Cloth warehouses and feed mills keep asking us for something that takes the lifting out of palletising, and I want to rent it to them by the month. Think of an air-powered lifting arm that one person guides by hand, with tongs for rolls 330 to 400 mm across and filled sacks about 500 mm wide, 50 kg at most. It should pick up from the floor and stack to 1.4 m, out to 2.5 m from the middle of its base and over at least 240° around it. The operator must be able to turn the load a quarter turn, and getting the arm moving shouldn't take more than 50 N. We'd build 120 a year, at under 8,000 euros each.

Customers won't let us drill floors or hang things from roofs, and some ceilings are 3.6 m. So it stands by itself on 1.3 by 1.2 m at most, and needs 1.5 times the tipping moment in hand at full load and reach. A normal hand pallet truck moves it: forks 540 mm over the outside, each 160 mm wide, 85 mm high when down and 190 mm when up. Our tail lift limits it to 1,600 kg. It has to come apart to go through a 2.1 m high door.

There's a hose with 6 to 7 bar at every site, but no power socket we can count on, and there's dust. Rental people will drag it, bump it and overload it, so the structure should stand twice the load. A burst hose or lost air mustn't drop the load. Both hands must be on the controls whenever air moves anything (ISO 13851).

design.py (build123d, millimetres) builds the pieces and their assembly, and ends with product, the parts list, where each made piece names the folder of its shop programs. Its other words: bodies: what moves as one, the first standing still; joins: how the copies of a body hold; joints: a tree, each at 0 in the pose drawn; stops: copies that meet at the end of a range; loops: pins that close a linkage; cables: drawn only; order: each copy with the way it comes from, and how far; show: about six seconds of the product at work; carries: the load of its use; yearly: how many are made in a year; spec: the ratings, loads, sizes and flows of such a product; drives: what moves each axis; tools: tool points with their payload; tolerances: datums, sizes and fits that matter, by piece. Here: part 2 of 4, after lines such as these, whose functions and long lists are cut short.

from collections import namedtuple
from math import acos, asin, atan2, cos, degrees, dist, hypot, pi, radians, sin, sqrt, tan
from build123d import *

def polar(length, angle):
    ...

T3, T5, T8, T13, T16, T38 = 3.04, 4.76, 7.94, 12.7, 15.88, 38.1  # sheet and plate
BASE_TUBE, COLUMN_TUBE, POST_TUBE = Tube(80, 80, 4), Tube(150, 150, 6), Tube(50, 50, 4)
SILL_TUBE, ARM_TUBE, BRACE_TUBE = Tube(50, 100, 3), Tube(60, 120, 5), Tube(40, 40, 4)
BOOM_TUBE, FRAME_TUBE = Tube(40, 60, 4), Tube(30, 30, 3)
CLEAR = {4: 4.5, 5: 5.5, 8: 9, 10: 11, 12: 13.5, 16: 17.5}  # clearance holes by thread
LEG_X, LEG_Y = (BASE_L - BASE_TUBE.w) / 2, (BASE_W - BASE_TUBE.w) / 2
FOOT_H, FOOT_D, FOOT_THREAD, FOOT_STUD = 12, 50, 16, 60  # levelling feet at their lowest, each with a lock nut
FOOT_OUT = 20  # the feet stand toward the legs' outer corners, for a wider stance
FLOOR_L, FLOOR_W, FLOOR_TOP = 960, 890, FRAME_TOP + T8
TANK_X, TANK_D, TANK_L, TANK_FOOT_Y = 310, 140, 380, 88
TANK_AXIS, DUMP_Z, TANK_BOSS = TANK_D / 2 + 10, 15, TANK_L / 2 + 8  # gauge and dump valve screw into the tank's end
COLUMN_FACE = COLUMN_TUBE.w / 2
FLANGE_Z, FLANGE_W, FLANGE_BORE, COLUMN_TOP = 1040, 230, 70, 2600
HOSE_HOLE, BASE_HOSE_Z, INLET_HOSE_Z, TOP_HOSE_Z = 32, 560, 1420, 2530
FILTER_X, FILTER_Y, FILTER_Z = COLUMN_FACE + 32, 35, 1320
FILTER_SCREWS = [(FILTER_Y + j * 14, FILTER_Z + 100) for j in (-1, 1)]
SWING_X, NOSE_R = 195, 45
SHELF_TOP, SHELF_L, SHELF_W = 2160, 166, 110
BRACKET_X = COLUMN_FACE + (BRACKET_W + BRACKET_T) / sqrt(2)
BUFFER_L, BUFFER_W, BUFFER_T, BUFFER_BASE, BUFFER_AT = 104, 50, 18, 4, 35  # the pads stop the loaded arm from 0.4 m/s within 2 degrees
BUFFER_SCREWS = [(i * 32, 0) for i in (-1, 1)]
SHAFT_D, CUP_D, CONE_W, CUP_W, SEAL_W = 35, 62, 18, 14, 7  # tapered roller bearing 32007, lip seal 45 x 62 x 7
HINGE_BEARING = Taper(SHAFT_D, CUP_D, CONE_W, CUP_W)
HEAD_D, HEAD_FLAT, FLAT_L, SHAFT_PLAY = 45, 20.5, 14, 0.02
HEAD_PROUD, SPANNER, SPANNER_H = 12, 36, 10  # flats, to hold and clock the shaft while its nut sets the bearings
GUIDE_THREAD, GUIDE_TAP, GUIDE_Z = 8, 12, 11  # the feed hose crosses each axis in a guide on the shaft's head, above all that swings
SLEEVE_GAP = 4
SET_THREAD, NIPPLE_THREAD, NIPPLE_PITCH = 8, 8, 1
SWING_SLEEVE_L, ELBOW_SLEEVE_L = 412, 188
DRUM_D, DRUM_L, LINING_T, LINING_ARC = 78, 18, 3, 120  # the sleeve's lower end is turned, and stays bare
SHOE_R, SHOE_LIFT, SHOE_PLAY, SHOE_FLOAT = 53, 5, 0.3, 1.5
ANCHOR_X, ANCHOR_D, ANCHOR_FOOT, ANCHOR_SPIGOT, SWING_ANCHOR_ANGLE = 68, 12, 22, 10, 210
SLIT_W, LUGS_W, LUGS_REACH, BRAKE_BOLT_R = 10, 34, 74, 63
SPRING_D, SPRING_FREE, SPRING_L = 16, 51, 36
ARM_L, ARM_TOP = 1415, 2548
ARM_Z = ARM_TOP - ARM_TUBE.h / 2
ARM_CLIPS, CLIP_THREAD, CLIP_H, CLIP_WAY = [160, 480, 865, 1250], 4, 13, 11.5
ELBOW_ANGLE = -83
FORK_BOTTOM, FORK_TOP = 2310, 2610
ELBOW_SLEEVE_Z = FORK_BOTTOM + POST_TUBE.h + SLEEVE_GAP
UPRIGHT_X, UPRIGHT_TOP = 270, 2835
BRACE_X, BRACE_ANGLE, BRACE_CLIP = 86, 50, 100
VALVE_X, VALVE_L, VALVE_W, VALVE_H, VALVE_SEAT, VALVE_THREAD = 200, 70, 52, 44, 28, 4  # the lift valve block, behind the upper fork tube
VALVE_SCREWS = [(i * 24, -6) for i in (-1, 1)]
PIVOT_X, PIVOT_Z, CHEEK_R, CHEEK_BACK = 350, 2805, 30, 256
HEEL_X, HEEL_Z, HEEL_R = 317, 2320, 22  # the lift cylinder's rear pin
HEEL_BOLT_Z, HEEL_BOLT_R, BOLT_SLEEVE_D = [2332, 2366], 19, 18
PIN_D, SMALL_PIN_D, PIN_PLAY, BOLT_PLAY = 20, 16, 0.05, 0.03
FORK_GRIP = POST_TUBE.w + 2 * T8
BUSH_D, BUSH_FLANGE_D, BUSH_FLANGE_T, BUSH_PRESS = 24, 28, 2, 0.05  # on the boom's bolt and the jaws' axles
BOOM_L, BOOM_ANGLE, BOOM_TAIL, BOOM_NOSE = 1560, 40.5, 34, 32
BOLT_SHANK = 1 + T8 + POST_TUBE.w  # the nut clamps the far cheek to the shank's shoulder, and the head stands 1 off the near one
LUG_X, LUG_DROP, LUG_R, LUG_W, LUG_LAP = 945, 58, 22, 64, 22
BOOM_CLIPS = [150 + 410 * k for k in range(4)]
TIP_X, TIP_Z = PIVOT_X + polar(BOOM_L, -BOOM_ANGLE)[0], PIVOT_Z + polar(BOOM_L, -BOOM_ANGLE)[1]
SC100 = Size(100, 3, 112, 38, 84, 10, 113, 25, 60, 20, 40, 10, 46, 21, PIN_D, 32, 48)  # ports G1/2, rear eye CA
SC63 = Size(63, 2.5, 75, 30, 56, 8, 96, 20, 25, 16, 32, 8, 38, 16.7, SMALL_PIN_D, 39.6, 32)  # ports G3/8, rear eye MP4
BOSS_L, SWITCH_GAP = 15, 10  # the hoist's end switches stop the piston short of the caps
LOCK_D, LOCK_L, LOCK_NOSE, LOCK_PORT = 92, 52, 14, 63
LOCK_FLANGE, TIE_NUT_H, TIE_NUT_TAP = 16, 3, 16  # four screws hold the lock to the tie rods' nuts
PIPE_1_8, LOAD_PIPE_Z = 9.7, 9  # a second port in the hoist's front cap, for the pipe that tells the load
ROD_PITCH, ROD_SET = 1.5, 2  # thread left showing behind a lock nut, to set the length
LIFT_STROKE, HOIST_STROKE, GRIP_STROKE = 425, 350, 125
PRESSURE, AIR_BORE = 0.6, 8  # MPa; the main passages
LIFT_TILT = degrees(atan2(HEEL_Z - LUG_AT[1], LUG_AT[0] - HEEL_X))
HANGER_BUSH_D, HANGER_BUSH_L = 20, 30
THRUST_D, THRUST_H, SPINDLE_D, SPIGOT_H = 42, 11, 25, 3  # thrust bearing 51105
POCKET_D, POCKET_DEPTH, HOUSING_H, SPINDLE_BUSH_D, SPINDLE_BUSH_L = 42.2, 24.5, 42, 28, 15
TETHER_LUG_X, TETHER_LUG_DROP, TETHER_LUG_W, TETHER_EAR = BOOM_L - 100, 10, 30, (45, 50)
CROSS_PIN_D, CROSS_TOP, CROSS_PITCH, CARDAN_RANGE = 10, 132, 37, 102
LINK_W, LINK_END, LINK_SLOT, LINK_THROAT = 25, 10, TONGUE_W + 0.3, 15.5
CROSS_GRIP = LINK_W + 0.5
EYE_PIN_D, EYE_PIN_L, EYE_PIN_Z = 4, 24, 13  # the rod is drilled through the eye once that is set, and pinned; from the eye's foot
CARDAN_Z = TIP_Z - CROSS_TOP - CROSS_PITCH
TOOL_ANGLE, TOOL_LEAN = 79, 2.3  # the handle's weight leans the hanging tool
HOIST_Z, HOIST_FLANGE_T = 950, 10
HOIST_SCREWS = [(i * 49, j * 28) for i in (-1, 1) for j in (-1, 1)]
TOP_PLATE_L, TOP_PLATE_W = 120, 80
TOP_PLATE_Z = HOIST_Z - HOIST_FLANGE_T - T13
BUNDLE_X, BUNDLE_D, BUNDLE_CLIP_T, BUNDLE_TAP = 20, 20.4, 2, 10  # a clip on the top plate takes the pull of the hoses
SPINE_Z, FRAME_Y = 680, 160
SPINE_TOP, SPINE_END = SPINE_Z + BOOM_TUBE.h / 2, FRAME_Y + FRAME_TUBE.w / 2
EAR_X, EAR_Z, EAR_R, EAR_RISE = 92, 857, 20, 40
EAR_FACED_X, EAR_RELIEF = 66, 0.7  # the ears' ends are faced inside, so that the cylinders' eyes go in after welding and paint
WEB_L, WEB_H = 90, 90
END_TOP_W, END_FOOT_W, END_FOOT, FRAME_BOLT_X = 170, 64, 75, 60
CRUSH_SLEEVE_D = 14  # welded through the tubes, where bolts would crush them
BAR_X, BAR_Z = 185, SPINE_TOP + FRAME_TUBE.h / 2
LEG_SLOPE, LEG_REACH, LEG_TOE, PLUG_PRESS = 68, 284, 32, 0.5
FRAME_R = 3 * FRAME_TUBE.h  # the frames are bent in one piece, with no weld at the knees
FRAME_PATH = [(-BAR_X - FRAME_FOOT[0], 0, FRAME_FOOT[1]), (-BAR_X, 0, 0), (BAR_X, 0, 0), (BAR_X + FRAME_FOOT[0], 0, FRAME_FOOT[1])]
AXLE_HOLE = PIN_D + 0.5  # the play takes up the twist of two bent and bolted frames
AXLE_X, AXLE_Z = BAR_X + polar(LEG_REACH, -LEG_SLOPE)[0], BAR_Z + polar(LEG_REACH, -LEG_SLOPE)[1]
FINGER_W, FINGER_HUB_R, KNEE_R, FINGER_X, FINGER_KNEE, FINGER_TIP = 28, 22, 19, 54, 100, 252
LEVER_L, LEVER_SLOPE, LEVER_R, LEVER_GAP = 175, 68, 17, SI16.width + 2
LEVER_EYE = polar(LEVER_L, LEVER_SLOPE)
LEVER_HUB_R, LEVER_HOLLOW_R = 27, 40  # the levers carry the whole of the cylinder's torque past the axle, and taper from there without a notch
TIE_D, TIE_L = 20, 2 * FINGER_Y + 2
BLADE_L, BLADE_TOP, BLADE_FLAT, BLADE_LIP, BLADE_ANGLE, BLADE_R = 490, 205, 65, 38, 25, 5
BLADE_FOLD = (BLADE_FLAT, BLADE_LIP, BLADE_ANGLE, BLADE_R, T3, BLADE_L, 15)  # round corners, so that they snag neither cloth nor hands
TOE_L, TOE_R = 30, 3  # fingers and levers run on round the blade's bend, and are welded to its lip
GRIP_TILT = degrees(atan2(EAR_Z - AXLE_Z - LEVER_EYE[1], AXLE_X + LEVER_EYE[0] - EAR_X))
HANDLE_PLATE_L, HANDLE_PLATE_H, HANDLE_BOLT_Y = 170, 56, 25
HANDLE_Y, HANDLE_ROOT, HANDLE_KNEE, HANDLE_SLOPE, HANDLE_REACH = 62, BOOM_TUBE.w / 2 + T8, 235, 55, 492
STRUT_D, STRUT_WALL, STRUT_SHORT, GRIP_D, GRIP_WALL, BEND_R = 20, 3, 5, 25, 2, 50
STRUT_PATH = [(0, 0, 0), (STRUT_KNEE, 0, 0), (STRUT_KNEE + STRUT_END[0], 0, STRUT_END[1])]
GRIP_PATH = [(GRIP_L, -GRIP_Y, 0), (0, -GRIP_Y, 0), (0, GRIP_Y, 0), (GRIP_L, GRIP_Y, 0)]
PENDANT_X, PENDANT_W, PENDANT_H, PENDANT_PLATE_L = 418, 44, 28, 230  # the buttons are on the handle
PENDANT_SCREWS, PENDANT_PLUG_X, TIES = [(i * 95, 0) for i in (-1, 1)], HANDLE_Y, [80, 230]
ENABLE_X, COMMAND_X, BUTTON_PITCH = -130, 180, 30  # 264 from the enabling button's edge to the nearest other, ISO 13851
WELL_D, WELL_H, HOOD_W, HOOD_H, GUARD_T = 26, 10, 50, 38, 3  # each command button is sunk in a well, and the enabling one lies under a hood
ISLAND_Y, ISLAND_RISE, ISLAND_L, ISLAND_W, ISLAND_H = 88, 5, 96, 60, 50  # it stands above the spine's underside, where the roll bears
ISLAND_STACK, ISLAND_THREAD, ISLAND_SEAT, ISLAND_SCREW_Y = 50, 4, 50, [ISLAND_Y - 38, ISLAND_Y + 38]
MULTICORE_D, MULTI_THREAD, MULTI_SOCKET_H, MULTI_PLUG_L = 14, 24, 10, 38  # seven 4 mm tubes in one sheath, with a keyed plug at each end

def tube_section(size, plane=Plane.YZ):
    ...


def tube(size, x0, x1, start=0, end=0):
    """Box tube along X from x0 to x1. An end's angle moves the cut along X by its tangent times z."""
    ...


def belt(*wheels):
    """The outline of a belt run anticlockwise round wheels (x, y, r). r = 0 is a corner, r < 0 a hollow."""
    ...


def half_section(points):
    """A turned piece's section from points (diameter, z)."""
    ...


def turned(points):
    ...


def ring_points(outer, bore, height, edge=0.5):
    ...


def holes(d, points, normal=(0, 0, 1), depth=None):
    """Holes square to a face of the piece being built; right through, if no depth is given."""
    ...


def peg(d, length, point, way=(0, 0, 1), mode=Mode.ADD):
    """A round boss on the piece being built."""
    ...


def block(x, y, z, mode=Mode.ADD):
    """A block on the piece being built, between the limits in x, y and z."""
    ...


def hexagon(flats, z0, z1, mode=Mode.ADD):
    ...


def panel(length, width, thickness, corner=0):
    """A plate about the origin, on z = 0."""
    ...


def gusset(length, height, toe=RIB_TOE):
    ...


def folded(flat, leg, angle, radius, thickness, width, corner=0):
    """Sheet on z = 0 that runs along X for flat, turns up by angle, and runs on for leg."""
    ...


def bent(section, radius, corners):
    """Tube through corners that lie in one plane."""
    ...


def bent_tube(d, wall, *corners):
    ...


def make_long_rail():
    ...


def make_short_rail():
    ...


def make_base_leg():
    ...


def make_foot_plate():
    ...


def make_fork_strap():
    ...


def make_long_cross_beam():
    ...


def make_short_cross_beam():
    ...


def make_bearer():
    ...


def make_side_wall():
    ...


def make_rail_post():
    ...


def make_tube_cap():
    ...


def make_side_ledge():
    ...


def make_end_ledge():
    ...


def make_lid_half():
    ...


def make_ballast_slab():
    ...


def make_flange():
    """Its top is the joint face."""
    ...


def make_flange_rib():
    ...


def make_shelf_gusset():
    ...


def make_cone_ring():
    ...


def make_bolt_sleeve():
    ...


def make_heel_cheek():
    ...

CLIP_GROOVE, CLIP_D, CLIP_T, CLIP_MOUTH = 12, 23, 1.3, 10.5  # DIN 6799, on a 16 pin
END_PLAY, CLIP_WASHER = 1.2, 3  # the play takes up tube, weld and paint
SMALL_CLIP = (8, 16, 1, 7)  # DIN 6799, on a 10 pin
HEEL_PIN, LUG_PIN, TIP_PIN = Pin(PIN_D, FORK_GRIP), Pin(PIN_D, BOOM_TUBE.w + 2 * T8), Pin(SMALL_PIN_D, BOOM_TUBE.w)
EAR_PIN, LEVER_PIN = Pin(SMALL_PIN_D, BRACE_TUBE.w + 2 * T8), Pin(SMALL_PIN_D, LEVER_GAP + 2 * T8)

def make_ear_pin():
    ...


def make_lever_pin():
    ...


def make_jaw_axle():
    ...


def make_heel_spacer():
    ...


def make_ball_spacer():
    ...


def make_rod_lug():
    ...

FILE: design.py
def make_head_post():
    return tube(BRACE_TUBE, 0, TOP_PLATE_Z - SPINE_TOP)


def make_head_ear():
    with BuildPart() as ear:
        extrude(belt((-EAR_X, 0, EAR_R), (EAR_X, 0, EAR_R), (BRACE_TUBE.w / 2, EAR_RISE - 8, 8), (-BRACE_TUBE.w / 2, EAR_RISE - 8, 8)), amount=T8)
        holes(SMALL_PIN_D, [(i * EAR_X, 0) for i in (-1, 1)])
        for i in (-1, 1):
            block(sorted((i * EAR_FACED_X, i * (EAR_X + EAR_R))), (-EAR_R, EAR_RISE), (T8 - EAR_RELIEF, T8), Mode.SUBTRACT)
    return ear.part


def make_head_web():
    return gusset(WEB_L, WEB_H)


def make_spine():
    """Lies along X; the valve island goes on its +Y side."""
    with BuildPart() as spine:
        add(tube(BOOM_TUBE, -SPINE_END, SPINE_END))
        holes(CRUSH_SLEEVE_D, [(j * HANDLE_BOLT_Y, 0, 0) for j in (-1, 1)], (0, 1, 0))
        holes(ISLAND_THREAD, [(y, BOOM_TUBE.w / 2, ISLAND_RISE) for y in ISLAND_SCREW_Y], (0, 1, 0), 2 * BOOM_TUBE.wall)
    return spine.part


def make_spine_end():
    top, foot, rise = END_TOP_W / 2 - 4, END_FOOT_W / 2 - 4, FRAME_TUBE.h / 2 - 4
    with BuildPart() as plate:
        extrude(belt((-foot, -END_FOOT, 4), (foot, -END_FOOT, 4), (top, -rise, 4), (top, rise, 4), (-top, rise, 4), (-top, -rise, 4)), amount=T5)
        holes(CLEAR[8], [(i * FRAME_BOLT_X, 0) for i in (-1, 1)])
    return plate.part


FRAME_BOLT_HOLES, AXLE_HOLES = [(i * FRAME_BOLT_X, 0) for i in (-1, 1)], [(i * AXLE_X, AXLE_Z - BAR_Z) for i in (-1, 1)]


def make_tong_frame():
    with BuildPart() as frame:
        add(bent(tube_section(FRAME_TUBE, Plane.XY), FRAME_R, FRAME_PATH))
        holes(CRUSH_SLEEVE_D, [(x, 0, z) for x, z in FRAME_BOLT_HOLES], (0, 1, 0))
        holes(AXLE_HOLE, [(x, 0, z) for x, z in AXLE_HOLES], (0, 1, 0))
    return frame.part


SPINE_SLEEVE, FRAME_SLEEVE = (CRUSH_SLEEVE_D - 0.1, CLEAR[8], BOOM_TUBE.w), (CRUSH_SLEEVE_D - 0.1, CLEAR[8], FRAME_TUBE.w)


def make_spine_sleeve():
    return turned(ring_points(*SPINE_SLEEVE))


def make_frame_sleeve():
    return turned(ring_points(*FRAME_SLEEVE))


def finger_outline():
    knee, half, bend_r = (FINGER_X, -FINGER_KNEE), FINGER_W / 2, BLADE_R + T3
    bend = Vector(FINGER_X - half - bend_r, -BLADE_TOP - BLADE_FLAT)
    toe = bend + Vector(bend_r + TOE_R, -TOE_L).rotate(Axis.Z, -BLADE_ANGLE)
    with BuildSketch() as outline:
        add(belt((0, 0, half + 2), (*knee, half)))
        add(belt((*knee, half), (bend.X, bend.Y, -bend_r), (toe.X, toe.Y, TOE_R), (FINGER_X, -FINGER_TIP, half)))
        Circle(FINGER_HUB_R)
        with Locations(knee):
            Circle(KNEE_R)
    return outline.sketch


def make_jaw_finger():
    with BuildPart() as finger:
        extrude(finger_outline(), amount=T8)
        holes(BUSH_D, [(0, 0)])
        holes(TIE_D + 0.4, [(FINGER_X, -FINGER_KNEE)])
    return finger.part


def make_jaw_lever():
    with BuildPart() as lever:
        extrude(finger_outline(), amount=T8)
        extrude(belt((0, 0, LEVER_HUB_R), (FINGER_X, -FINGER_KNEE, FINGER_W / 2), (LEVER_HUB_R + LEVER_HOLLOW_R, 0, -LEVER_HOLLOW_R), (*LEVER_EYE, LEVER_R)), amount=T8)
        holes(BUSH_D, [(0, 0)])
        holes(SMALL_PIN_D, [LEVER_EYE])
        holes(TIE_D + 0.4, [(FINGER_X, -FINGER_KNEE)])
    return lever.part


def make_jaw_tie():
    with BuildPart() as tie:
        Cylinder(TIE_D / 2, TIE_L)
    return tie.part


def make_jaw_blade():
    return folded(*BLADE_FOLD)


# ================================================================ handle
def make_handle_plate():
    with BuildPart() as plate:
        add(panel(HANDLE_PLATE_L, HANDLE_PLATE_H, T8, 6))
        holes(CLEAR[8], [(j * HANDLE_BOLT_Y, 0) for j in (-1, 1)])
    return plate.part


def make_handle_strut():
    return bent_tube(STRUT_D, STRUT_WALL, *STRUT_PATH)


def make_handlebar():
    with BuildPart() as bar:
        add(bent_tube(GRIP_D, GRIP_WALL, *GRIP_PATH))
        for j in (-1, 1):
            peg(STRUT_D, GRIP_D, (0, j * HANDLE_Y, 0), (-1, 0, 0), Mode.SUBTRACT)
    return bar.part


def make_pendant_plate():
    with BuildPart() as plate:
        add(panel(PENDANT_PLATE_L, PENDANT_W, T8, 5))
        holes(5, PENDANT_SCREWS)
    return plate.part


# ================================================================ standard parts
HEX = {8: (13, 5.3), 10: (16, 6.4), 12: (18, 7.5), 16: (24, 10), 20: (30, 12.5), 24: (36, 15)}  # across flats, head
LOCK_NUT = {8: (6.8, 9.2), 10: (8.4, 11.4), 12: (10.8, 14.4), 16: (14.8, 19.6), 24: (21.5, 28.7)}  # hexagon, overall
WASHER = {8: (8.4, 16, 1.6), 12: (13, 24, 2.5), 16: (17, 30, 3), 24: (25, 44, 4)}
SOCKET_HEAD, BUTTON_HEAD = {4: (7, 3), 5: (8.5, 4), 8: (13, 6), 10: (16, 8)}, {4: (7.6, 2.2, 2.5), 8: (14, 4.4, 5)}


def make_hex_bolt(d, length):
    with BuildPart() as bolt:
        hexagon(HEX[d][0], 0, HEX[d][1])
        peg(d, length, (0, 0, -length))
    return bolt.part


def make_cap_screw(d, length):
    with BuildPart() as screw:
        peg(SOCKET_HEAD[d][0], d, (0, 0, 0))
        peg(d, length, (0, 0, -length))
        hexagon(SOCKET_HEAD[d][1], 0.45 * d, d, Mode.SUBTRACT)
    return screw.part


def make_button_screw(d, length):
    head, high, key = BUTTON_HEAD[d]
    with BuildPart() as screw:
        with BuildSketch(Plane.XZ):
            with BuildLine():
                Polyline((0.35 * d, high), (0, high), (0, -length), (d / 2, -length), (d / 2, 0), (head / 2, 0), (head / 2, 0.15 * high))
                RadiusArc((head / 2, 0.15 * high), (0.35 * d, high), -0.55 * head)
            make_face()
        revolve(axis=Axis.Z)
        hexagon(key, 0.35 * high, high, Mode.SUBTRACT)
    return screw.part


def make_set_screw(length):
    with BuildPart() as screw:
        peg(SET_THREAD, length, (0, 0, -length))
        hexagon(4, -4, 0, Mode.SUBTRACT)
    return screw.part


def make_lock_nut(d):
    with BuildPart() as nut:
        hexagon(HEX[d][0], 0, LOCK_NUT[d][0])
        peg(0.92 * HEX[d][0], LOCK_NUT[d][1], (0, 0, 0))
        holes(d, [(0, 0)])
    return nut.part


def make_thin_nut(d):
    with BuildPart() as nut:
        hexagon(HEX[d][0], 0, d / 2)
        holes(d, [(0, 0)])
    return nut.part


def ring(outer, bore, height, z=0):
    return turned([(bore, z), (outer, z), (outer, z + height), (bore, z + height)])


def make_washer(d):
    bore, outer, thickness = WASHER[d]
    return ring(outer, bore, thickness)


def make_e_clip(groove=CLIP_GROOVE, outer=CLIP_D, thickness=CLIP_T, mouth=CLIP_MOUTH):
    with BuildPart() as clip:
        add(ring(outer, groove, thickness))
        block((0, outer), (-mouth / 2, mouth / 2), (0, thickness), Mode.SUBTRACT)
    return clip.part


def make_cross_pin():
    d, (groove, _, thickness, _), z = CROSS_PIN_D - PIN_PLAY, SMALL_CLIP, -CROSS_GRIP
    return turned([(0, 3), (13, 3), (14, 2.5), (14, 0), (d, 0), (d, z), (groove, z), (groove, z - thickness - 0.05), (d, z - thickness - 0.05),
                   (d, z - 3.5), (d - 2, z - 4.5), (0, z - 4.5)])


def make_spring_pin(d, length):
    # Squeezed into its holes; free, it is 0.5 over them
    outer, bore, tip, lead = d + 0.05, 0.6 * d, 0.85 * d, 0.2 * d
    with BuildPart() as pin:
        revolve(half_section([(bore, 0), (tip, 0), (outer, lead), (outer, length - lead), (tip, length), (bore, length)]), Axis.Z)
        block((0, outer), (-0.3, 0.3), (0, length), Mode.SUBTRACT)
    return pin.part


def make_levelling_foot():
    with BuildPart() as foot:
        revolve(half_section([(0, 0), (FOOT_D, 0), (FOOT_D, 2.5), (FOOT_D - 10, 4), (0, 4)]), Axis.Z)
        hexagon(17, 4, FOOT_H)
        peg(FOOT_THREAD, FOOT_STUD, (0, 0, FOOT_H))
    return foot.part


def raceway(size):
    return [(size.outer - 6, size.width - size.cup), (size.outer - 6 - size.cup / 2, size.width)]


def make_bearing_cone(size):
    """Inner ring and rollers, on its back face."""
    rib = (size.bore + size.outer) / 2 - 1.5
    return turned([(size.bore + 3, 0), (rib, 0), *[(d - 0.1, z) for d, z in raceway(size)], (size.bore, size.width), (size.bore, 1.5)])


def make_bearing_cup(size):
    return turned([*raceway(size), (size.outer - 1.2, size.width), (size.outer, size.width - 0.6), (size.outer, size.width - size.cup)])


def make_lip_seal():
    return turned([(CUP_D, 0), (CUP_D, SEAL_W), (CUP_D - 4, SEAL_W), (CUP_D - 4, 2), (HEAD_D + 6, 2), (HEAD_D + 5, SEAL_W - 1),
                   (HEAD_D + 2, SEAL_W - 1), (HEAD_D, 4), (HEAD_D + 3, 0)])


def make_grease_nipple():
    with BuildPart() as nipple:
        revolve(half_section([(0, -6), (NIPPLE_THREAD, -6), (NIPPLE_THREAD, 4), (5, 5), (4.5, 7), (6.5, 9), (4, 11), (0, 11)]), Axis.Z)
        hexagon(9, 0, 4)
    return nipple.part


def make_swing_buffer_plate():
    with BuildPart() as plate:
        add(panel(BUFFER_L, BUFFER_W, BUFFER_BASE, 4))
        holes(CLEAR[8], BUFFER_SCREWS)
    return plate.part


def make_swing_buffer():
    with BuildPart() as pad:
        add(panel(BUFFER_L, BUFFER_W, BUFFER_T, 4))
        holes(15, BUFFER_SCREWS)
    return pad.part


def make_brake_lining():
    outer = DRUM_D + 2 * LINING_T
    with BuildPart() as lining:
        revolve(half_section([(DRUM_D, 0), (outer, 0), (outer, T16), (DRUM_D, T16)]), Axis.Z, LINING_ARC)
    return lining.part


def make_brake_spring():
    return ring(SPRING_D, 8.4, SPRING_L)


def make_thrust_housing_washer():
    return turned([(SPINDLE_D + 1, 0), (THRUST_D - 1, 0), (THRUST_D, 0.5), (THRUST_D, 3.5), (SPINDLE_D + 1, 3.5)])


def make_thrust_shaft_washer():
    """Shaft washer, balls and cage."""
    return turned([(29, 3.5), (38, 3.5), (38, 7.5), (THRUST_D - 0.4, 7.5), (THRUST_D - 0.4, THRUST_H), (SPINDLE_D + 1.2, THRUST_H),
                   (SPINDLE_D, THRUST_H - 0.6), (SPINDLE_D, 7.5), (29, 7.5)])


def make_spindle_bush():
    return turned(ring_points(SPINDLE_BUSH_D + BUSH_PRESS, SPINDLE_D + 0.03, SPINDLE_BUSH_L, 0.3))


def make_hanger_bush():
    return turned(ring_points(HANGER_BUSH_D + BUSH_PRESS, SMALL_PIN_D + 0.03, HANGER_BUSH_L, 0.3))


def make_flanged_bush(length):
    bore, seat, foot = PIN_D + 0.05, BUSH_D + BUSH_PRESS, BUSH_FLANGE_T - length
    return turned([(bore, foot + 0.3), (bore + 0.6, foot), (seat - 1, foot), (seat, foot + 0.5), (seat, 0), (BUSH_FLANGE_D, 0), (BUSH_FLANGE_D, BUSH_FLANGE_T - 0.5),
                   (BUSH_FLANGE_D - 1, BUSH_FLANGE_T), (bore + 1, BUSH_FLANGE_T), (bore, BUSH_FLANGE_T - 0.5)])


def make_grommet():
    wall, lip = COLUMN_TUBE.wall, HOSE_HOLE + 5
    return turned([(26, 3), (lip, 3), (lip, 0), (HOSE_HOLE, 0), (HOSE_HOLE, -wall), (lip - 2, -wall), (HOSE_HOLE - 1, -wall - 3), (26, -wall - 3)])


def make_hose_clip():
    with BuildPart() as clip:
        Box(24, 40, CLIP_H, align=(Align.CENTER, Align.CENTER, Align.MIN))
        fillet(edges().filter_by(Axis.X).group_by(Axis.Z)[-1], 4)
        for y in (-CLIP_WAY, CLIP_WAY):
            block((-12, 12), (y - 6.8, y + 6.8), (0, 10.8), Mode.SUBTRACT)
        holes(CLEAR[CLIP_THREAD], [(0, 0)])
    return clip.part


def make_hose_guide():
    """The hose passes along X. The eye swivels on its stud"""
    with BuildPart() as guide:
        peg(GUIDE_THREAD, 10, (0, 0, -10))
        hexagon(13, 0, 4)
        peg(18, 8, (-4, 0, GUIDE_Z), (1, 0, 0))
        holes(12, [(0, 0, GUIDE_Z)], (1, 0, 0))
    return guide.part


def make_bundle_clip():
    """The hoses pass along Z; the tab lies toward -X."""
    back = -BUNDLE_D / 2 - BUNDLE_CLIP_T
    with BuildPart() as clip:
        peg(-2 * back, 12, (0, 0, -6))
        block((-BUNDLE_X - 6, 0), (back, back + BUNDLE_CLIP_T), (-6, 6))
        holes(BUNDLE_D, [(0, 0)])
        holes(CLEAR[5], [(-BUNDLE_X, back + BUNDLE_CLIP_T, 0)], (0, 1, 0), BUNDLE_CLIP_T)
    return clip.part


MULTICORE_AT = (STRUT_D + MULTICORE_D) / 2 + 0.5  # over the strut's axis


def make_cable_tie():
    with BuildPart() as tie:
        extrude(belt((0, 0, STRUT_D / 2 + 1.2), (MULTICORE_AT, 0, MULTICORE_D / 2 + 1.4)), amount=5)
        extrude(belt((0, 0, STRUT_D / 2), (MULTICORE_AT, 0, MULTICORE_D / 2 + 0.2)), amount=5, mode=Mode.SUBTRACT)
        block((MULTICORE_AT + MULTICORE_D / 2 + 0.6, MULTICORE_AT + MULTICORE_D / 2 + 5), (-3, 3), (-1, 6))
    return tie.part


def make_leg_plug():
    bore = FRAME_TUBE.w - 2 * FRAME_TUBE.wall + PLUG_PRESS
    with BuildPart() as plug:
        add(panel(FRAME_TUBE.w, FRAME_TUBE.h, 3, 2 * FRAME_TUBE.wall))
        with BuildSketch():
            RectangleRounded(bore, bore, FRAME_TUBE.wall)
        extrude(amount=-12)
    return plug.part


def make_grip_plug():
    bore = GRIP_D - 2 * GRIP_WALL + PLUG_PRESS
    return turned([(0, 4), (GRIP_D - 6, 4), (GRIP_D, 2), (GRIP_D, 0), (bore, 0), (bore, -12), (bore - 2, -14), (0, -14)])


# ================================================================ pneumatic units
# Cylinders lie along Z from the rear cap's back, ports toward +Y.
def tie_points(size):
    return [(i * size.ties / 2, j * size.ties / 2) for i in (-1, 1) for j in (-1, 1)]


def port_z(size, stroke):
    return size.cap_l / 2, size.body + stroke - size.cap_l / 2


def end_cap(size, z0, port, room):
    """A cap from z0."""
    with BuildPart() as cap:
        with BuildSketch(Plane.XY.offset(z0)):
            RectangleRounded(size.cap, size.cap, size.cap / 10)
        extrude(amount=size.cap_l)
        holes(size.port, [(0, size.cap / 2, port)], (0, 1, 0), 12)
        peg(0.5 * size.port, size.cap / 2, (0, 0, port), (0, 1, 0), Mode.SUBTRACT)
        peg(size.rod + 6, size.cap_l / 2 + 7, (0, 0, port - 7 * room), (0, 0, room), Mode.SUBTRACT)
    return cap.part


def make_eye_cap(size):
    with BuildPart() as cap:
        add(end_cap(size, 0, size.cap_l / 2, 1))
        with BuildSketch():
            RectangleRounded(size.cap, size.cap, size.cap / 10)
        extrude(amount=-9)
        peg(2 * size.eye - 2, size.eye_w, (-size.eye_w / 2, 0, -size.reach), (1, 0, 0))
        block((-size.eye_w / 2, size.eye_w / 2), (1 - size.eye, size.eye - 1), (-size.reach, 0))
        holes(size.eye + 0.03, [(0, 0, -size.reach)], (1, 0, 0))
    return cap.part


def make_flange_cap(size):
    with BuildPart() as cap:
        add(end_cap(size, 0, size.cap_l / 2, 1))
        with BuildSketch():
            RectangleRounded(TOP_PLATE_L - 4, TOP_PLATE_W - 4, 5)
        extrude(amount=-HOIST_FLANGE_T)
        holes(CLEAR[8], HOIST_SCREWS)
    return cap.part


def make_front_cap(size, stroke):
    front = size.body + stroke
    with BuildPart() as cap:
        add(end_cap(size, front - size.cap_l, port_z(size, stroke)[1], -1))
        peg(size.boss, BOSS_L, (0, 0, front))
        holes(size.rod + 0.1, [(0, 0, front)])
        for x, y in tie_points(size):
            peg(1.6 * size.tie_d, TIE_NUT_H, (x, y, front))
    return cap.part


TIE_NUTS = [(x, y, SC100.body + LIFT_STROKE + TIE_NUT_H) for x, y in tie_points(SC100)]


def make_lift_front_cap():
    with BuildPart() as cap:
        add(make_front_cap(SC100, LIFT_STROKE))
        holes(SC100.tie_d, TIE_NUTS, depth=TIE_NUT_TAP)
    return cap.part


LOAD_TAP = (0, -SC63.cap / 2, port_z(SC63, HOIST_STROKE)[1])


def make_hoist_front_cap():
    with BuildPart() as cap:
        add(make_front_cap(SC63, HOIST_STROKE))
        holes(PIPE_1_8, [LOAD_TAP], (0, -1, 0), 9)
        peg(3, SC63.cap / 2, LOAD_TAP, (0, 1, 0), Mode.SUBTRACT)
    return cap.part


LOCK_MOUTH = (LOCK_PORT, 0, LOCK_L / 2 - 18)


def make_rod_lock():
    """It sits on the front cap's boss. Air at its port, toward +X, frees the rod."""
    with BuildPart() as lock:
        add(panel(SC100.cap - 2, SC100.cap - 2, LOCK_FLANGE, SC100.cap / 10))
        revolve(half_section([(0, 0), (LOCK_D, 0), (LOCK_D, LOCK_L - LOCK_NOSE), (SC100.boss + LOCK_NOSE, LOCK_L), (0, LOCK_L)]), Axis.Z)
        holes(SC100.rod + 0.1, [(0, 0)])
        holes(SC100.boss + 0.1, [(0, 0)], (0, 0, -1), BOSS_L + 0.5)
        holes(CLEAR[SC100.tie_d], tie_points(SC100))
        holes(1.7 * SC100.tie_d, tie_points(SC100), (0, 0, -1), TIE_NUT_H + 0.5)
        peg(14, LOCK_PORT + 7 - SC100.boss / 2, (SC100.boss / 2, 0, LOCK_L / 2), (1, 0, 0))
        push_in(6, (LOCK_PORT, 0, LOCK_L / 2), (0, 0, -1))
    return lock.part


def make_barrel(size, stroke):
    """The tube with its four tie rods."""
    length = size.body + stroke - 2 * size.cap_l
    with BuildPart() as barrel:
        peg(size.bore + 2 * size.wall, length, (0, 0, size.cap_l))
        for x, y in tie_points(size):
            peg(size.tie_d, length, (x, y, size.cap_l))
        for z in (size.cap_l, size.cap_l + length - 1):
            with BuildSketch(Plane.XY.offset(z)):
                RectangleRounded(size.cap - 2, size.cap - 2, size.cap / 10)
            extrude(amount=1)
        holes(size.bore, [(0, 0, size.cap_l + length / 2)])
    return barrel.part


def shoulder_z(size, stroke):
    return size.body + stroke + size.nose


def make_piston_rod(size, stroke):
    """Drawn home against the rear cap."""
    back, front, shoulder = size.cap_l, size.body - size.cap_l, shoulder_z(size, stroke)
    with BuildPart() as rod:
        peg(size.bore - 0.1, front - back, (0, 0, back))
        peg(size.rod, shoulder - front, (0, 0, front))
        peg(size.thread, size.thread_l - 2, (0, 0, shoulder))
    return rod.part


def make_hoist_rod():
    with BuildPart() as rod:
        add(make_piston_rod(SC63, HOIST_STROKE))
        holes(EYE_PIN_D, [(0, 0, shoulder_z(SC63, HOIST_STROKE) + ROD_SET + SC63.nut + EYE_PIN_Z)], (0, 1, 0))
    return rod.part


def make_rod_end(size):
    """The eye's axis is X; the shank points to -Z."""
    with BuildPart() as eye:
        peg(size.ring, size.ring_w, (-size.ring_w / 2, 0, 0), (1, 0, 0))
        revolve(half_section([(0, -size.ball / 2), (size.ring_w - 1, -size.ball / 2), (size.ring_w - 1, -size.ring / 2 - 2),
                              (size.shank - 3, size.depth + 6 - size.reach), (size.shank - 3, 12 - size.reach), (0, 12 - size.reach)]), Axis.Z)
        hexagon(size.shank, -size.reach, 12 - size.reach)
        Sphere(size.ball / 2 + 0.03, mode=Mode.SUBTRACT)
        holes(size.bore, [(0, 0, -size.reach)], depth=size.depth)
    return eye.part


def make_rod_end_ball(size):
    with BuildPart() as ball:
        with BuildSketch(Plane.XY):
            Circle(size.ball / 2)
            with Locations((0, size.bore / 2)):
                Rectangle(size.width, size.ball, align=(Align.CENTER, Align.MIN), mode=Mode.INTERSECT)
        revolve(axis=Axis.X)
    return ball.part


def push_in(hose, point, way=(0, 0, 1), length=18):
    """A push-in socket on the unit being built."""
    peg(hose + 6, length, point, way)
    peg(hose + 0.2, 12, Vector(*point) + Vector(way) * (length - 12), way, Mode.SUBTRACT)


def air_way(d, *points):
    """A passage through the unit being built, from point to point."""
    for a, b in zip(points, points[1:]):
        peg(d, dist(a, b), a, Vector(*b) - Vector(*a), Mode.SUBTRACT)
    for corner in points[1:-1]:
        block(*[(v - d / 2 - 0.2, v + d / 2 + 0.2) for v in corner], Mode.SUBTRACT)


SWITCH_PORTS = [(-42, -24, z) for z in (-7, 7)]


def make_end_switch():
    """A 3/2 valve that the piston's magnet works. It lies on the barrel, clipped to a tie rod; its tubes leave toward -Y."""
    tie = -SC63.ties / 2
    with BuildPart() as switch:
        block((-50, -30), (-10, 10), (-16, 16))
        block((tie - 8, tie + 1), (tie - 6, 0), (-6, 6))
        for x, y, z in SWITCH_PORTS:
            push_in(4, (x, y + 18, z), (0, -1, 0))
        holes(SC63.bore + 2 * SC63.wall, [(0, 0)])
        holes(SC63.tie_d, [(tie, tie)])
    return switch.part


FITTING_REACH = 24
Outlet = namedtuple("Outlet", "hose z")
LINE, PILOT = Outlet(6, 15), Outlet(4, 27)


def make_port_fitting(body, *outlets):
    """Screws into a G3/8 port, with its throttle's screw on top; the hoses leave toward +X."""
    top = outlets[-1].z + 6
    with BuildPart() as fitting:
        peg(SC63.port, 8, (0, 0, -8))
        hexagon(19, 0, 6)
        peg(body, top, (0, 0, 0))
        peg(7, 4, (0, 0, top))
        for outlet in outlets:
            push_in(outlet.hose, (0, 0, outlet.z), (1, 0, 0), FITTING_REACH)
        air_way(4, (0, 0, -8), (0, 0, LINE.z), (FITTING_REACH, 0, LINE.z))
    return fitting.part


LOAD_MOUTH = (18, 0, LOAD_PIPE_Z)


def make_load_port_union():
    """An elbow with a break valve in it; the pipe's cutting-ring nut is toward +X."""
    with BuildPart() as union:
        peg(PIPE_1_8, 7, (0, 0, -7))
        hexagon(14, 0, LOAD_PIPE_Z + 6)
        push_in(4, (0, 0, LOAD_PIPE_Z), (1, 0, 0), LOAD_MOUTH[0])
        air_way(2, (0, 0, -7), (0, 0, LOAD_PIPE_Z), LOAD_MOUTH)
    return union.part


def make_silencer(port, flats):
    """With its throttle's screw on top."""
    with BuildPart() as silencer:
        revolve(half_section([(0, -10), (port, -10), (port, 6), (port - 2, 6), (port - 5, 18), (7, 18), (7, 24), (0, 24)]), Axis.Z)
        hexagon(flats, 0, 6)
        air_way(0.4 * port, (0, 0, -10), (0, 0, 15))
        for normal in ((1, 0, 0), (0, 1, 0)):
            holes(4, [(0, 0, 11)], normal)
    return silencer.part


HOLD_PORT, HOLD_PILOT = (34, 0, 15), (24, 0, 34)


def make_holding_valve():
    """Piloted check valve, G1/2, with its throttle's screw on top; hose and pilot leave toward +X."""
    with BuildPart() as valve:
        peg(SC100.port, 10, (0, 0, -10))
        hexagon(24, 0, 4)
        peg(26, 26, (0, 0, 2))
        peg(16, 40, (0, 0, 0))
        peg(8, 4, (0, 0, 40))
        push_in(10, (0, 0, HOLD_PORT[2]), (1, 0, 0), HOLD_PORT[0])
        push_in(4, (0, 0, HOLD_PILOT[2]), (1, 0, 0), HOLD_PILOT[0])
        air_way(AIR_BORE, (0, 0, -10), (0, 0, HOLD_PORT[2]), HOLD_PORT)
    return valve.part

VALVE_FEED_Y, VALVE_PILOT_Y, VALVE_END = VALVE_SEAT / 2, VALVE_W - 10, VALVE_L / 2 + 18
VALVE_IN, VALVE_ON = [(-VALVE_END, VALVE_FEED_Y, z) for z in (-11, 11)]
VALVE_UP, VALVE_DOWN, VALVE_SIGNAL = [(-VALVE_END, VALVE_PILOT_Y, z) for z in (14, 0, -14)]
VALVE_HOLD, VALVE_LOCK = [(VALVE_END, VALVE_PILOT_Y, z) for z in (8, -8)]
VALVE_OUT = (0, VALVE_FEED_Y, -VALVE_H / 2 - 18)


def make_lift_valve():
    """Its back is on y = 0, the regulator's dome in front. A tee on its inlet passes the feed on to the tool."""
    screws = [(x, VALVE_W, z) for x, z in VALVE_SCREWS]
    with BuildPart() as valve:
        block((-VALVE_L / 2, VALVE_L / 2), (0, VALVE_W), (-VALVE_H / 2, VALVE_H / 2))
        peg(36, 22, (0, VALVE_W, 0), (0, 1, 0))
        for hose, mouth in ((10, VALVE_IN), (8, VALVE_ON), (4, VALVE_UP), (4, VALVE_DOWN), (4, VALVE_SIGNAL)):
            push_in(hose, (-VALVE_L / 2, *mouth[1:]), (-1, 0, 0))
        for hose, mouth in ((4, VALVE_HOLD), (6, VALVE_LOCK)):
            push_in(hose, (VALVE_L / 2, *mouth[1:]), (1, 0, 0))
        push_in(10, (*VALVE_OUT[:2], -VALVE_H / 2), (0, 0, -1))
        holes(CLEAR[VALVE_THREAD], screws, (0, 1, 0))
        holes(8, screws, (0, 1, 0), VALVE_W - VALVE_SEAT)
    return valve.part


def drum(d, length, z):
    with BuildPart() as body:
        peg(d, length, (-length / 2, 0, z), (1, 0, 0))
        fillet(edges().filter_by(GeomType.CIRCLE), d / 3)
    return body.part


TANK_TOP, TANK_PORTS, TANK_WALL = TANK_AXIS + TANK_D / 2 + 15, [-80, -20], 2.5  # inlet and feed
CHECK_H, PIPE_3_8, PIPE_1_4 = 52, SC63.port, 13.2


def make_reservoir():
    """A vessel along X on two feet. The dump valve's pipe draws from its bottom."""
    drain = TANK_L / 2 - TANK_D / 2
    with BuildPart() as vessel:
        add(drum(TANK_D, TANK_L, TANK_AXIS))
        for x in (-TANK_L / 4, TANK_L / 4):
            block((x - 13, x + 13), (-TANK_FOOT_Y - 12, TANK_FOOT_Y + 12), (0, 4))
            block((x - 2, x + 2), (-TANK_D / 3, TANK_D / 3), (0, TANK_D / 2))
            holes(CLEAR[8], [(x, j * TANK_FOOT_Y) for j in (-1, 1)], depth=4)
        peg(24, TANK_BOSS - drain, (drain, 0, DUMP_Z), (1, 0, 0))
        add(drum(TANK_D - 2 * TANK_WALL, TANK_L - 2 * TANK_WALL, TANK_AXIS), mode=Mode.SUBTRACT)
        peg(22, 16, (TANK_BOSS, 0, TANK_AXIS), (-1, 0, 0))
        peg(26, 18, (TANK_PORTS[0], 0, TANK_TOP - 18))
        push_in(10, (TANK_PORTS[1], 0, TANK_TOP - 18))
        holes(PIPE_3_8, [(TANK_PORTS[0], 0, TANK_TOP)], depth=13)
        holes(AIR_BORE, [(x, 0, TANK_TOP) for x in TANK_PORTS], depth=30)
        for pipe, z in ((PIPE_1_4, TANK_AXIS), (PIPE_3_8, DUMP_Z)):
            holes(pipe, [(TANK_BOSS, 0, z)], (1, 0, 0), 13)
            holes(AIR_BORE, [(TANK_BOSS, 0, z)], (1, 0, 0), TANK_BOSS - drain - 8)
    return vessel.part


def make_tank_gauge():
    with BuildPart() as gauge:
        peg(PIPE_1_4, 10, (0, 0, -10))
        hexagon(14, 0, 8)
        peg(50, 24, (0, 0, 8))
        holes(46, [(0, 0, 32)], depth=3)
        with BuildSketch(Plane.XY.offset(29)) as ticks:
            with PolarLocations(19, 11, -45, 270, endpoint=True):
                Rectangle(5, 1)
        extrude(ticks.sketch, amount=-0.5, mode=Mode.SUBTRACT)
        block((-16, 4), (-1, 1), (29, 30))
    return gauge.part


def make_check_valve():
    with BuildPart() as valve:
        peg(PIPE_3_8, 10, (0, 0, -10))
        hexagon(22, 0, CHECK_H - 18)
        push_in(10, (0, 0, CHECK_H - 18))
        holes(AIR_BORE, [(0, 0)])
    return valve.part


FILTER_HALF, FILTER_OUT, INLET_Y, INLET_DROP = 26.5, 48, 128, 50
COCK_Y, COCK_D, COCK_FOOT, COCK_TOP = 71, 16, 10, 24


def make_filter_regulator():
    """Air runs toward +Y; the bracket is at -X."""
    back = COLUMN_FACE - FILTER_X
    with BuildPart() as unit:
        Box(2 * FILTER_HALF, 2 * FILTER_HALF, 44)
        fillet(edges().filter_by(Axis.Z), 6)
        revolve(half_section([(0, -130), (12, -130), (12, -112), (36, -108), (46, -96), (46, 0), (42, 40), (38, 44), (36, 80), (0, 80)]), Axis.Z)
        peg(40, 14, (FILTER_HALF - 1, 4, 0), (1, 0, 0))
        block((back, back + 3), (-25, 25), (0, 112))
        block((back, 0), (-20, 20), (0, 22))
        holes(CLEAR[5], [(back, y - FILTER_Y, z - FILTER_Z) for y, z in FILTER_SCREWS], (1, 0, 0), 4)
        holes(PIPE_3_8, [(0, -FILTER_HALF, 0)], (0, 1, 0), 13)
        push_in(10, (0, FILTER_HALF, 0), (0, 1, 0), FILTER_OUT - FILTER_HALF)
        air_way(AIR_BORE, (0, -FILTER_HALF, 0), (0, FILTER_OUT, 0))
    return unit.part


def make_inlet_valve():
    """Shut-off valve with a quick coupling; screws in toward +Y, and the hose hangs from its end."""
    with BuildPart() as valve:
        peg(PIPE_3_8, 10, (0, 0, 0), (0, 1, 0))
        peg(22, INLET_Y + 11, (0, 0, 0), (0, -1, 0))
        peg(32, 46, (0, -48, 0), (0, -1, 0))
        peg(COCK_D + 6, COCK_TOP, (0, -COCK_Y, 0))
        peg(COCK_D + 0.04, COCK_FOOT + COCK_TOP, (0, -COCK_Y, -COCK_FOOT), mode=Mode.SUBTRACT)
        peg(24, 24, (0, -INLET_Y, -34))
        push_in(12, (0, -INLET_Y, 0), (0, 0, -1), INLET_DROP)
        air_way(AIR_BORE, (0, 10, 0), (0, -INLET_Y, 0), (0, -INLET_Y, -INLET_DROP))
    return valve.part


DUMP_COCK_Y, DUMP_L = 58, 90


def make_dump_valve():
    """Screws in toward +Y, and blows off through the silencer at its end."""
    with BuildPart() as valve:
        peg(PIPE_3_8, 10, (0, 0, 0), (0, 1, 0))
        peg(22, DUMP_L, (0, 0, 0), (0, -1, 0))
        peg(30, 32, (0, 16 - DUMP_COCK_Y, 0), (0, -1, 0))
        peg(COCK_D + 6, COCK_TOP, (0, -DUMP_COCK_Y, 0))
        peg(COCK_D + 0.04, COCK_FOOT + COCK_TOP, (0, -DUMP_COCK_Y, -COCK_FOOT), mode=Mode.SUBTRACT)
        air_way(AIR_BORE, (0, 10, 0), (0, -DUMP_L, 0))
    return valve.part


def make_valve_lever(length):
    """Lever, stem and bored plug; open as it stands, and shut after a quarter turn. The hole takes a padlock."""
    with BuildPart() as lever:
        peg(COCK_D, COCK_FOOT + COCK_TOP, (0, 0, -COCK_FOOT))
        with BuildSketch(Plane.XY.offset(COCK_TOP)):
            add(belt((0, 0, COCK_D / 2 + 2), (0, -length, 7)))
        extrude(amount=4)
        holes(AIR_BORE, [(0, 0, 0)], (0, 1, 0))
        holes(7, [(0, -length)])
    return lever.part


PLUG_L = 60


def make_supply_plug():
    with BuildPart() as plug:
        revolve(half_section([(0, 0), (9, 0), (9, 14), (13, 16), (13, 24), (22, 24), (22, PLUG_L - 18), (0, PLUG_L - 18)]), Axis.Z)
        push_in(12, (0, 0, PLUG_L - 18))
        holes(AIR_BORE, [(0, 0)])
    return plug.part


MULTI_WAYS, MULTI_KEY = [(0, 0)] + [polar(6, 60 * k) for k in range(6)], polar(9, 30)


def multi_socket(place):
    """Seven ports and a keyway in a threaded boss, on the unit being built."""
    way = (place * Pos(0, 0, 1)).position - place.position
    peg(MULTI_THREAD, MULTI_SOCKET_H, place.position, way)
    holes(3, [(place * Pos(x, y, MULTI_SOCKET_H)).position for x, y in MULTI_WAYS + [MULTI_KEY]], way, 8)


def make_multi_tube_plug():
    """z = 0 is its sealing face."""
    with BuildPart() as plug:
        revolve(half_section([(0, 0), (MULTI_THREAD, 0), (MULTI_THREAD, -8), (MULTI_THREAD + 5, -8), (MULTI_THREAD + 5, 6), (MULTI_THREAD, 6),
                              (MULTI_THREAD, 20), (MULTICORE_D + 5, 26), (MULTICORE_D + 5, MULTI_PLUG_L), (0, MULTI_PLUG_L)]), Axis.Z)
        holes(MULTICORE_D + 2, [(0, 0, MULTI_PLUG_L)], depth=20)
        holes(3, MULTI_WAYS)
        peg(2.8, 4, (*MULTI_KEY, -4))
    return plug.part


ISLAND_TOP, ISLAND_PITCH = ISLAND_H / 2 + 12, 14
ISLAND_MULTI = Pos(ISLAND_W / 2, -28, ISLAND_H / 2)
# name: hose, row from the spine, column from the post
ISLAND_LINES = {"feed": (8, 1, 1), "boom up": (4, 1, 2), "boom down": (4, 2, 2), "hoist": (6, 1, 0), "hoist pilot": (4, 2, 0), "load": (4, 3, 0),
                "signal": (4, 3, 2), "top switch in": (4, 3, 1), "top switch out": (4, 2, 1), "foot switch in": (4, 0, 1), "foot switch out": (4, 0, 2),
                "open 1": (6, 0, 3), "shut 1": (6, 1, 3), "shut 2": (6, 2, 3), "open 2": (6, 3, 3)}
ISLAND_PORTS = {name: (9 + ISLAND_PITCH * row, ISLAND_L / 2 - 8 - ISLAND_PITCH * column) for name, (_, row, column) in ISLAND_LINES.items()}


def make_valve_island():
    """Four slices on a manifold: hoist valve, grip valve, sequence valves with their logic, and load relay. Its back is on x = 0."""
    screws = [(ISLAND_W, y - ISLAND_Y, 0) for y in ISLAND_SCREW_Y]
    with BuildPart() as island:
        block((0, ISLAND_W), (-ISLAND_L / 2, ISLAND_L / 2), (-ISLAND_H / 2, ISLAND_H / 2))
        for k in range(-2, 2):
            block((ISLAND_W, ISLAND_W + ISLAND_STACK), (16 * k + 0.5, 16 * k + 15.5), (2 - ISLAND_H / 2, ISLAND_H / 2 - 2))
        for name, port in ISLAND_PORTS.items():
            push_in(ISLAND_LINES[name][0], (*port, ISLAND_TOP - 18))
        multi_socket(ISLAND_MULTI)
        holes(CLEAR[ISLAND_THREAD], screws, (1, 0, 0))
        holes(8, screws, (1, 0, 0), ISLAND_W - ISLAND_SEAT)
    return island.part


# Boom up and down, hoist up and down, grip and release under one thumb; under the other the button that enables them; the stop between
COMMANDS = [(COMMAND_X + k * BUTTON_PITCH, j * BUTTON_PITCH / 2) for k in (-1, 0, 1) for j in (-1, 1)]
BUTTONS = COMMANDS + [(ENABLE_X, 0)]
PENDANT_MULTI = Plane((PENDANT_PLUG_X, PENDANT_W / 2, PENDANT_H / 2), x_dir=(1, 0, 0), z_dir=(0, 1, 0)).location


def make_pendant():
    """The hood opens toward -Y."""
    hood, side, roof = (ENABLE_X - HOOD_W / 2, ENABLE_X + HOOD_W / 2), PENDANT_W / 2, PENDANT_H + HOOD_H
    with BuildPart() as case:
        block((ENABLE_X, COMMAND_X), (-side, side), (0, PENDANT_H))
        with Locations((COMMAND_X, 0)):
            add(panel(3 * BUTTON_PITCH + 2 * GUARD_T, 2 * BUTTON_PITCH + 2 * GUARD_T, PENDANT_H + WELL_H, 10))
        holes(WELL_D, [(x, y, PENDANT_H + WELL_H) for x, y in COMMANDS], depth=WELL_H)
        block(hood, (-side, side), (0, roof))
        fillet(edges().filter_by(Axis.Y).group_by(Axis.Z)[-1], 2 * GUARD_T)
        block((hood[0] + GUARD_T, hood[1] - GUARD_T), (-side, side - GUARD_T), (PENDANT_H, roof - GUARD_T), Mode.SUBTRACT)
        holes(CLEAR[5], PENDANT_SCREWS)
        multi_socket(PENDANT_MULTI)
    return case.part


def make_push_button():
    return turned([(0, 0), (16, 0), (16, 3), (13, 3), (13, 7), (11, 8), (0, 8)])


def make_stop_button():
    return turned([(0, 0), (22, 0), (22, 4), (14, 4), (14, 12), (30, 12), (30, 17), (22, 21), (0, 22)])


# ================================================================ where things stand
def pose(origin, z=(0, 0, 1), x=None):
    return Plane(origin, x_dir=x, z_dir=z).location


def standing(x, y, z):
    """For a tube that stands up, with its +Z side toward +X."""
    return pose((x, y, z), (1, 0, 0), (0, 0, 1))


def pair(x, z, gap, thickness=T8):
    """Two plates drawn in x and z, a gap apart."""
    return [pose((x, y, z), (0, -1, 0), (1, 0, 0)) for y in (-gap / 2, gap / 2 + thickness)]


def across(x, y, z, way=-1):
    """For a round piece whose axis lies along Y."""
    return pose((x, y, z), (0, way, 0), (1, 0, 0))


FLIP = Rot(180, 0, 0)
HALVES = [Rot(0, 0, 0), Rot(0, 0, 180)]
CORNERS = [(-1, -1), (1, -1), (1, 1), (-1, 1)]
ARM = Pos(SWING_X, 0, 0)
FORK = ARM * Pos(ARM_L, 0, 0) * Rot(0, 0, ELBOW_ANGLE)
BRACE = FORK * Pos(BRACE_X, 0, FORK_TOP) * Rot(0, -BRACE_ANGLE, 0)
BOOM = FORK * Pos(PIVOT_X, 0, PIVOT_Z) * Rot(0, BOOM_ANGLE, 0)
TETHER_LUG = BOOM * across(TETHER_LUG_X, T5 / 2, -BOOM_TUBE.h / 2 - TETHER_LUG_DROP)
TIP = FORK * Pos(TIP_X, 0, TIP_Z)
LINK = TIP * Rot(0, 0, TOOL_ANGLE) * Pos(0, 0, -CROSS_TOP)
TOOL = LINK * Pos(0, 0, -CROSS_PITCH) * Rot(0, TOOL_LEAN, 0) * Pos(0, 0, -CARDAN_Z)
CROSS_SEATS = [LINK * pose((-LINK_W / 2, 0, 0), (-1, 0, 0), (0, 1, 0)), LINK * across(0, -LINK_W / 2, -CROSS_PITCH)]
SIDES = [TOOL * half for half in HALVES]
JAWS = [side * Pos(AXLE_X, 0, AXLE_Z) for side in SIDES]
FRAME_LEGS = [side * Pos(0, FRAME_Y, 0) * half * Pos(BAR_X, 0, BAR_Z) * Rot(0, LEG_SLOPE, 0) for side in SIDES for half in HALVES]
HANDLE = TOOL * Pos(HANDLE_KNEE, 0, SPINE_Z) * Rot(0, HANDLE_SLOPE, 0)
PENDANT = HANDLE * Pos(PENDANT_X, 0, STRUT_D / 2 + T8) * Rot(0, 0, 90)
ISLAND = TOOL * Pos(-BOOM_TUBE.w / 2, ISLAND_Y, SPINE_Z + ISLAND_RISE) * Rot(0, 0, 180)
MULTI_PLUGS = [place * Pos(0, 0, MULTI_SOCKET_H) for place in (ISLAND * ISLAND_MULTI, PENDANT * PENDANT_MULTI)]
BUNDLE = TOOL * Pos(BUNDLE_X, (TOP_PLATE_W + BUNDLE_D) / 2 + BUNDLE_CLIP_T, TOP_PLATE_Z + T13 / 2)
LIFT_VALVE = FORK * Pos(VALVE_X, POST_TUBE.w / 2, FORK_TOP - POST_TUBE.h / 2)
DUMP = Pos(TANK_X + TANK_BOSS, 0, FLOOR_TOP + DUMP_Z) * Rot(0, 0, 90)
FEET = [Pos(i * (LEG_X + FOOT_OUT), j * (LEG_Y + FOOT_OUT), 0) for i, j in CORNERS]
BRACKET = pose((BRACKET_X, 0, ARM_Z), (-1, -1, 0), (0, 0, 1))
BUFFERS = [BRACKET * pose((0, 0, BUFFER_AT), (0, -1, 0), (1, 0, 0)), BRACKET * pose((0, BUFFER_AT, 0), (0, 0, -1), (1, 0, 0))]
BRAKE_SEATS = [ARM * Pos(0, 0, SHELF_TOP) * Rot(0, 0, SWING_ANCHOR_ANGLE), FORK * Pos(0, 0, FORK_BOTTOM + POST_TUBE.h)]
BRAKES = [seat * Pos(0, 0, SHOE_LIFT + T16 / 2) * side for seat, side in zip(BRAKE_SEATS, (FLIP, Pos()))]
SHOES = [brake * side * Pos(0, 0, -T16 / 2) for brake in BRAKES for side in (Pos(), FLIP)]
BRAKE_BOLTS = [brake * across(-BRAKE_BOLT_R, -LUGS_W / 2, 0) for brake in BRAKES]
GUIDES = [ARM * Pos(0, 0, COLUMN_TOP + HEAD_PROUD), ARM * Pos(ARM_L, 0, FORK_TOP + HEAD_PROUD) * Rot(0, 0, ELBOW_ANGLE / 3)]
FILTER = Pos(FILTER_X, FILTER_Y, FILTER_Z)
INLET = FILTER * Pos(0, -FILTER_HALF, 0)
PLUG = pose((900, 760, 11), (0, -1, 0))
ALONG_X = pose((0, 0, 0), (1, 0, 0), (0, 1, 0))
LIFT = FORK * Pos(HEEL_X, 0, HEEL_Z) * Rot(0, LIFT_TILT, 0) * Pos(SC100.reach, 0, 0) * ALONG_X
GRIPS = [side * Pos(EAR_X, 0, EAR_Z) * Rot(0, GRIP_TILT, 0) * Pos(SC63.reach, 0, 0) * ALONG_X for side in SIDES]
HOIST = TOOL * Pos(0, 0, HOIST_Z) * Rot(0, 0, 180)
SEATS = [ARM * Pos(0, 0, SHELF_TOP + SLEEVE_GAP), ARM * Pos(0, 0, SHELF_TOP + SLEEVE_GAP + SWING_SLEEVE_L) * FLIP,
         FORK * Pos(0, 0, ELBOW_SLEEVE_Z), FORK * Pos(0, 0, ELBOW_SLEEVE_Z + ELBOW_SLEEVE_L) * FLIP]
# The upper seals face outward: air and spent grease leave under their lips, while the lower ones keep the grease in
SEAL_SEATS = [seat * side for seat, side in zip(SEATS, 2 * (Pos(), Pos(0, 0, SEAL_W) * FLIP))]
SHAFT_ENDS = [ARM * Pos(0, 0, SHELF_TOP - T16) * FLIP, FORK * Pos(0, 0, FORK_BOTTOM) * FLIP]
CLIPS = ([ARM * Pos(x, 0, ARM_TOP) for x in ARM_CLIPS] + [BRACE * Pos(BRACE_CLIP, 0, BRACE_TUBE.h / 2)]
         + [BOOM * Pos(x, 0, BOOM_TUBE.h / 2) for x in BOOM_CLIPS])
GROMMETS = [pose((COLUMN_FACE, 0, BASE_HOSE_Z), (1, 0, 0))] + [pose((0, COLUMN_FACE, z), (0, 1, 0)) for z in (INLET_HOSE_Z, TOP_HOSE_Z)]
SWITCHES = [HOIST * Pos(0, 0, SC63.body / 2 + z) for z in (SWITCH_GAP, HOIST_STROKE - SWITCH_GAP)]


def port(cylinder, size, z, way):
    """A fitting in a cylinder's port, with its hose leaving along the barrel or across it."""
    return cylinder * pose((0, size.cap / 2, z), (0, 1, 0), way)


HOLDING = port(LIFT, SC100, port_z(SC100, LIFT_STROKE)[0], (0, 0, 1))
HOIST_VENT, HOIST_VALVE = [port(HOIST, SC63, z, (-1, 0, 0)) for z in port_z(SC63, HOIST_STROKE)]
LOAD_PORT = HOIST * pose(LOAD_TAP, (0, -1, 0), (0, 0, -1))
LOCK = LIFT * Pos(0, 0, SC100.body + LIFT_STROKE)
GRIP_VALVES, PORT_ELBOWS = [[port(grip, SC63, z, (way, 0, 0)) for grip, way in zip(GRIPS, (1, -1))] for z in port_z(SC63, GRIP_STROKE)]
PIVOT = FORK * across(PIVOT_X, POST_TUBE.w / 2 - BOLT_SHANK, PIVOT_Z)
LUG_SEAT = BOOM * across(LUG_X, -LUG_PIN.grip / 2, -LUG_DROP)
LEVER_SEATS = [jaw * across(LEVER_EYE[0], -LEVER_PIN.grip / 2, LEVER_EYE[1]) for jaw in JAWS]
HEEL, TIP_SEAT = FORK * across(HEEL_X, -FORK_GRIP / 2, HEEL_Z), TIP * across(0, -TIP_PIN.grip / 2, 0)
EAR_SEATS = [side * across(EAR_X, -(EAR_PIN.grip + END_PLAY) / 2, EAR_Z) for side in SIDES]
AXLE_ENDS = [jaw * across(0, j * SPINE_END, 0, j) for jaw in JAWS for j in (-1, 1)]
FRAME_BOLTS = [side * across(i * FRAME_BOLT_X, SPINE_END + T5, BAR_Z, 1) for side in SIDES for i in (-1, 1)]
HANDLE_BOLTS = [TOOL * pose((HANDLE_ROOT, j * HANDLE_BOLT_Y, SPINE_Z), (1, 0, 0)) for j in (-1, 1)]
HEEL_SEATS = [FORK * across(UPRIGHT_X, -FORK_GRIP / 2, z) for z in HEEL_BOLT_Z]


def behind(place, grip):
    """The far side of what a bolt or pin at that place passes through."""
    return place * Pos(0, 0, -grip) * FLIP


if __name__ == "__main__":
    long_rail, short_rail, base_leg, foot_plate, fork_strap = make_long_rail(), make_short_rail(), make_base_leg(), make_foot_plate(), make_fork_strap()
    long_cross_beam, short_cross_beam, side_wall, rail_post = make_long_cross_beam(), make_short_cross_beam(), make_side_wall(), make_rail_post()
    tube_cap, side_ledge, end_ledge, lid_half, ballast_slab = make_tube_cap(), make_side_ledge(), make_end_ledge(), make_lid_half(), make_ballast_slab()
    flange, flange_rib, shelf_gusset, cone_ring = make_flange(), make_flange_rib(), make_shelf_gusset(), make_cone_ring()
    bolt_sleeve, heel_cheek, rod_lug, heel_spacer = make_bolt_sleeve(), make_heel_cheek(), make_rod_lug(), make_heel_spacer()
    bearer, ball_spacer, head_ear, head_web, spine_end = make_bearer(), make_ball_spacer(), make_head_ear(), make_head_web(), make_spine_end()
    tong_frame, jaw_finger, jaw_lever, jaw_tie = make_tong_frame(), make_jaw_finger(), make_jaw_lever(), make_jaw_tie()
    jaw_blade, jaw_axle, ear_pin, lever_pin, handle_strut = make_jaw_blade(), make_jaw_axle(), make_ear_pin(), make_lever_pin(), make_handle_strut()
    foot, buffer, grommet, clip, nipple = make_levelling_foot(), make_swing_buffer(), make_grommet(), make_hose_clip(), make_grease_nipple()
    cone, cup, seal = make_bearing_cone(HINGE_BEARING), make_bearing_cup(HINGE_BEARING), make_lip_seal()
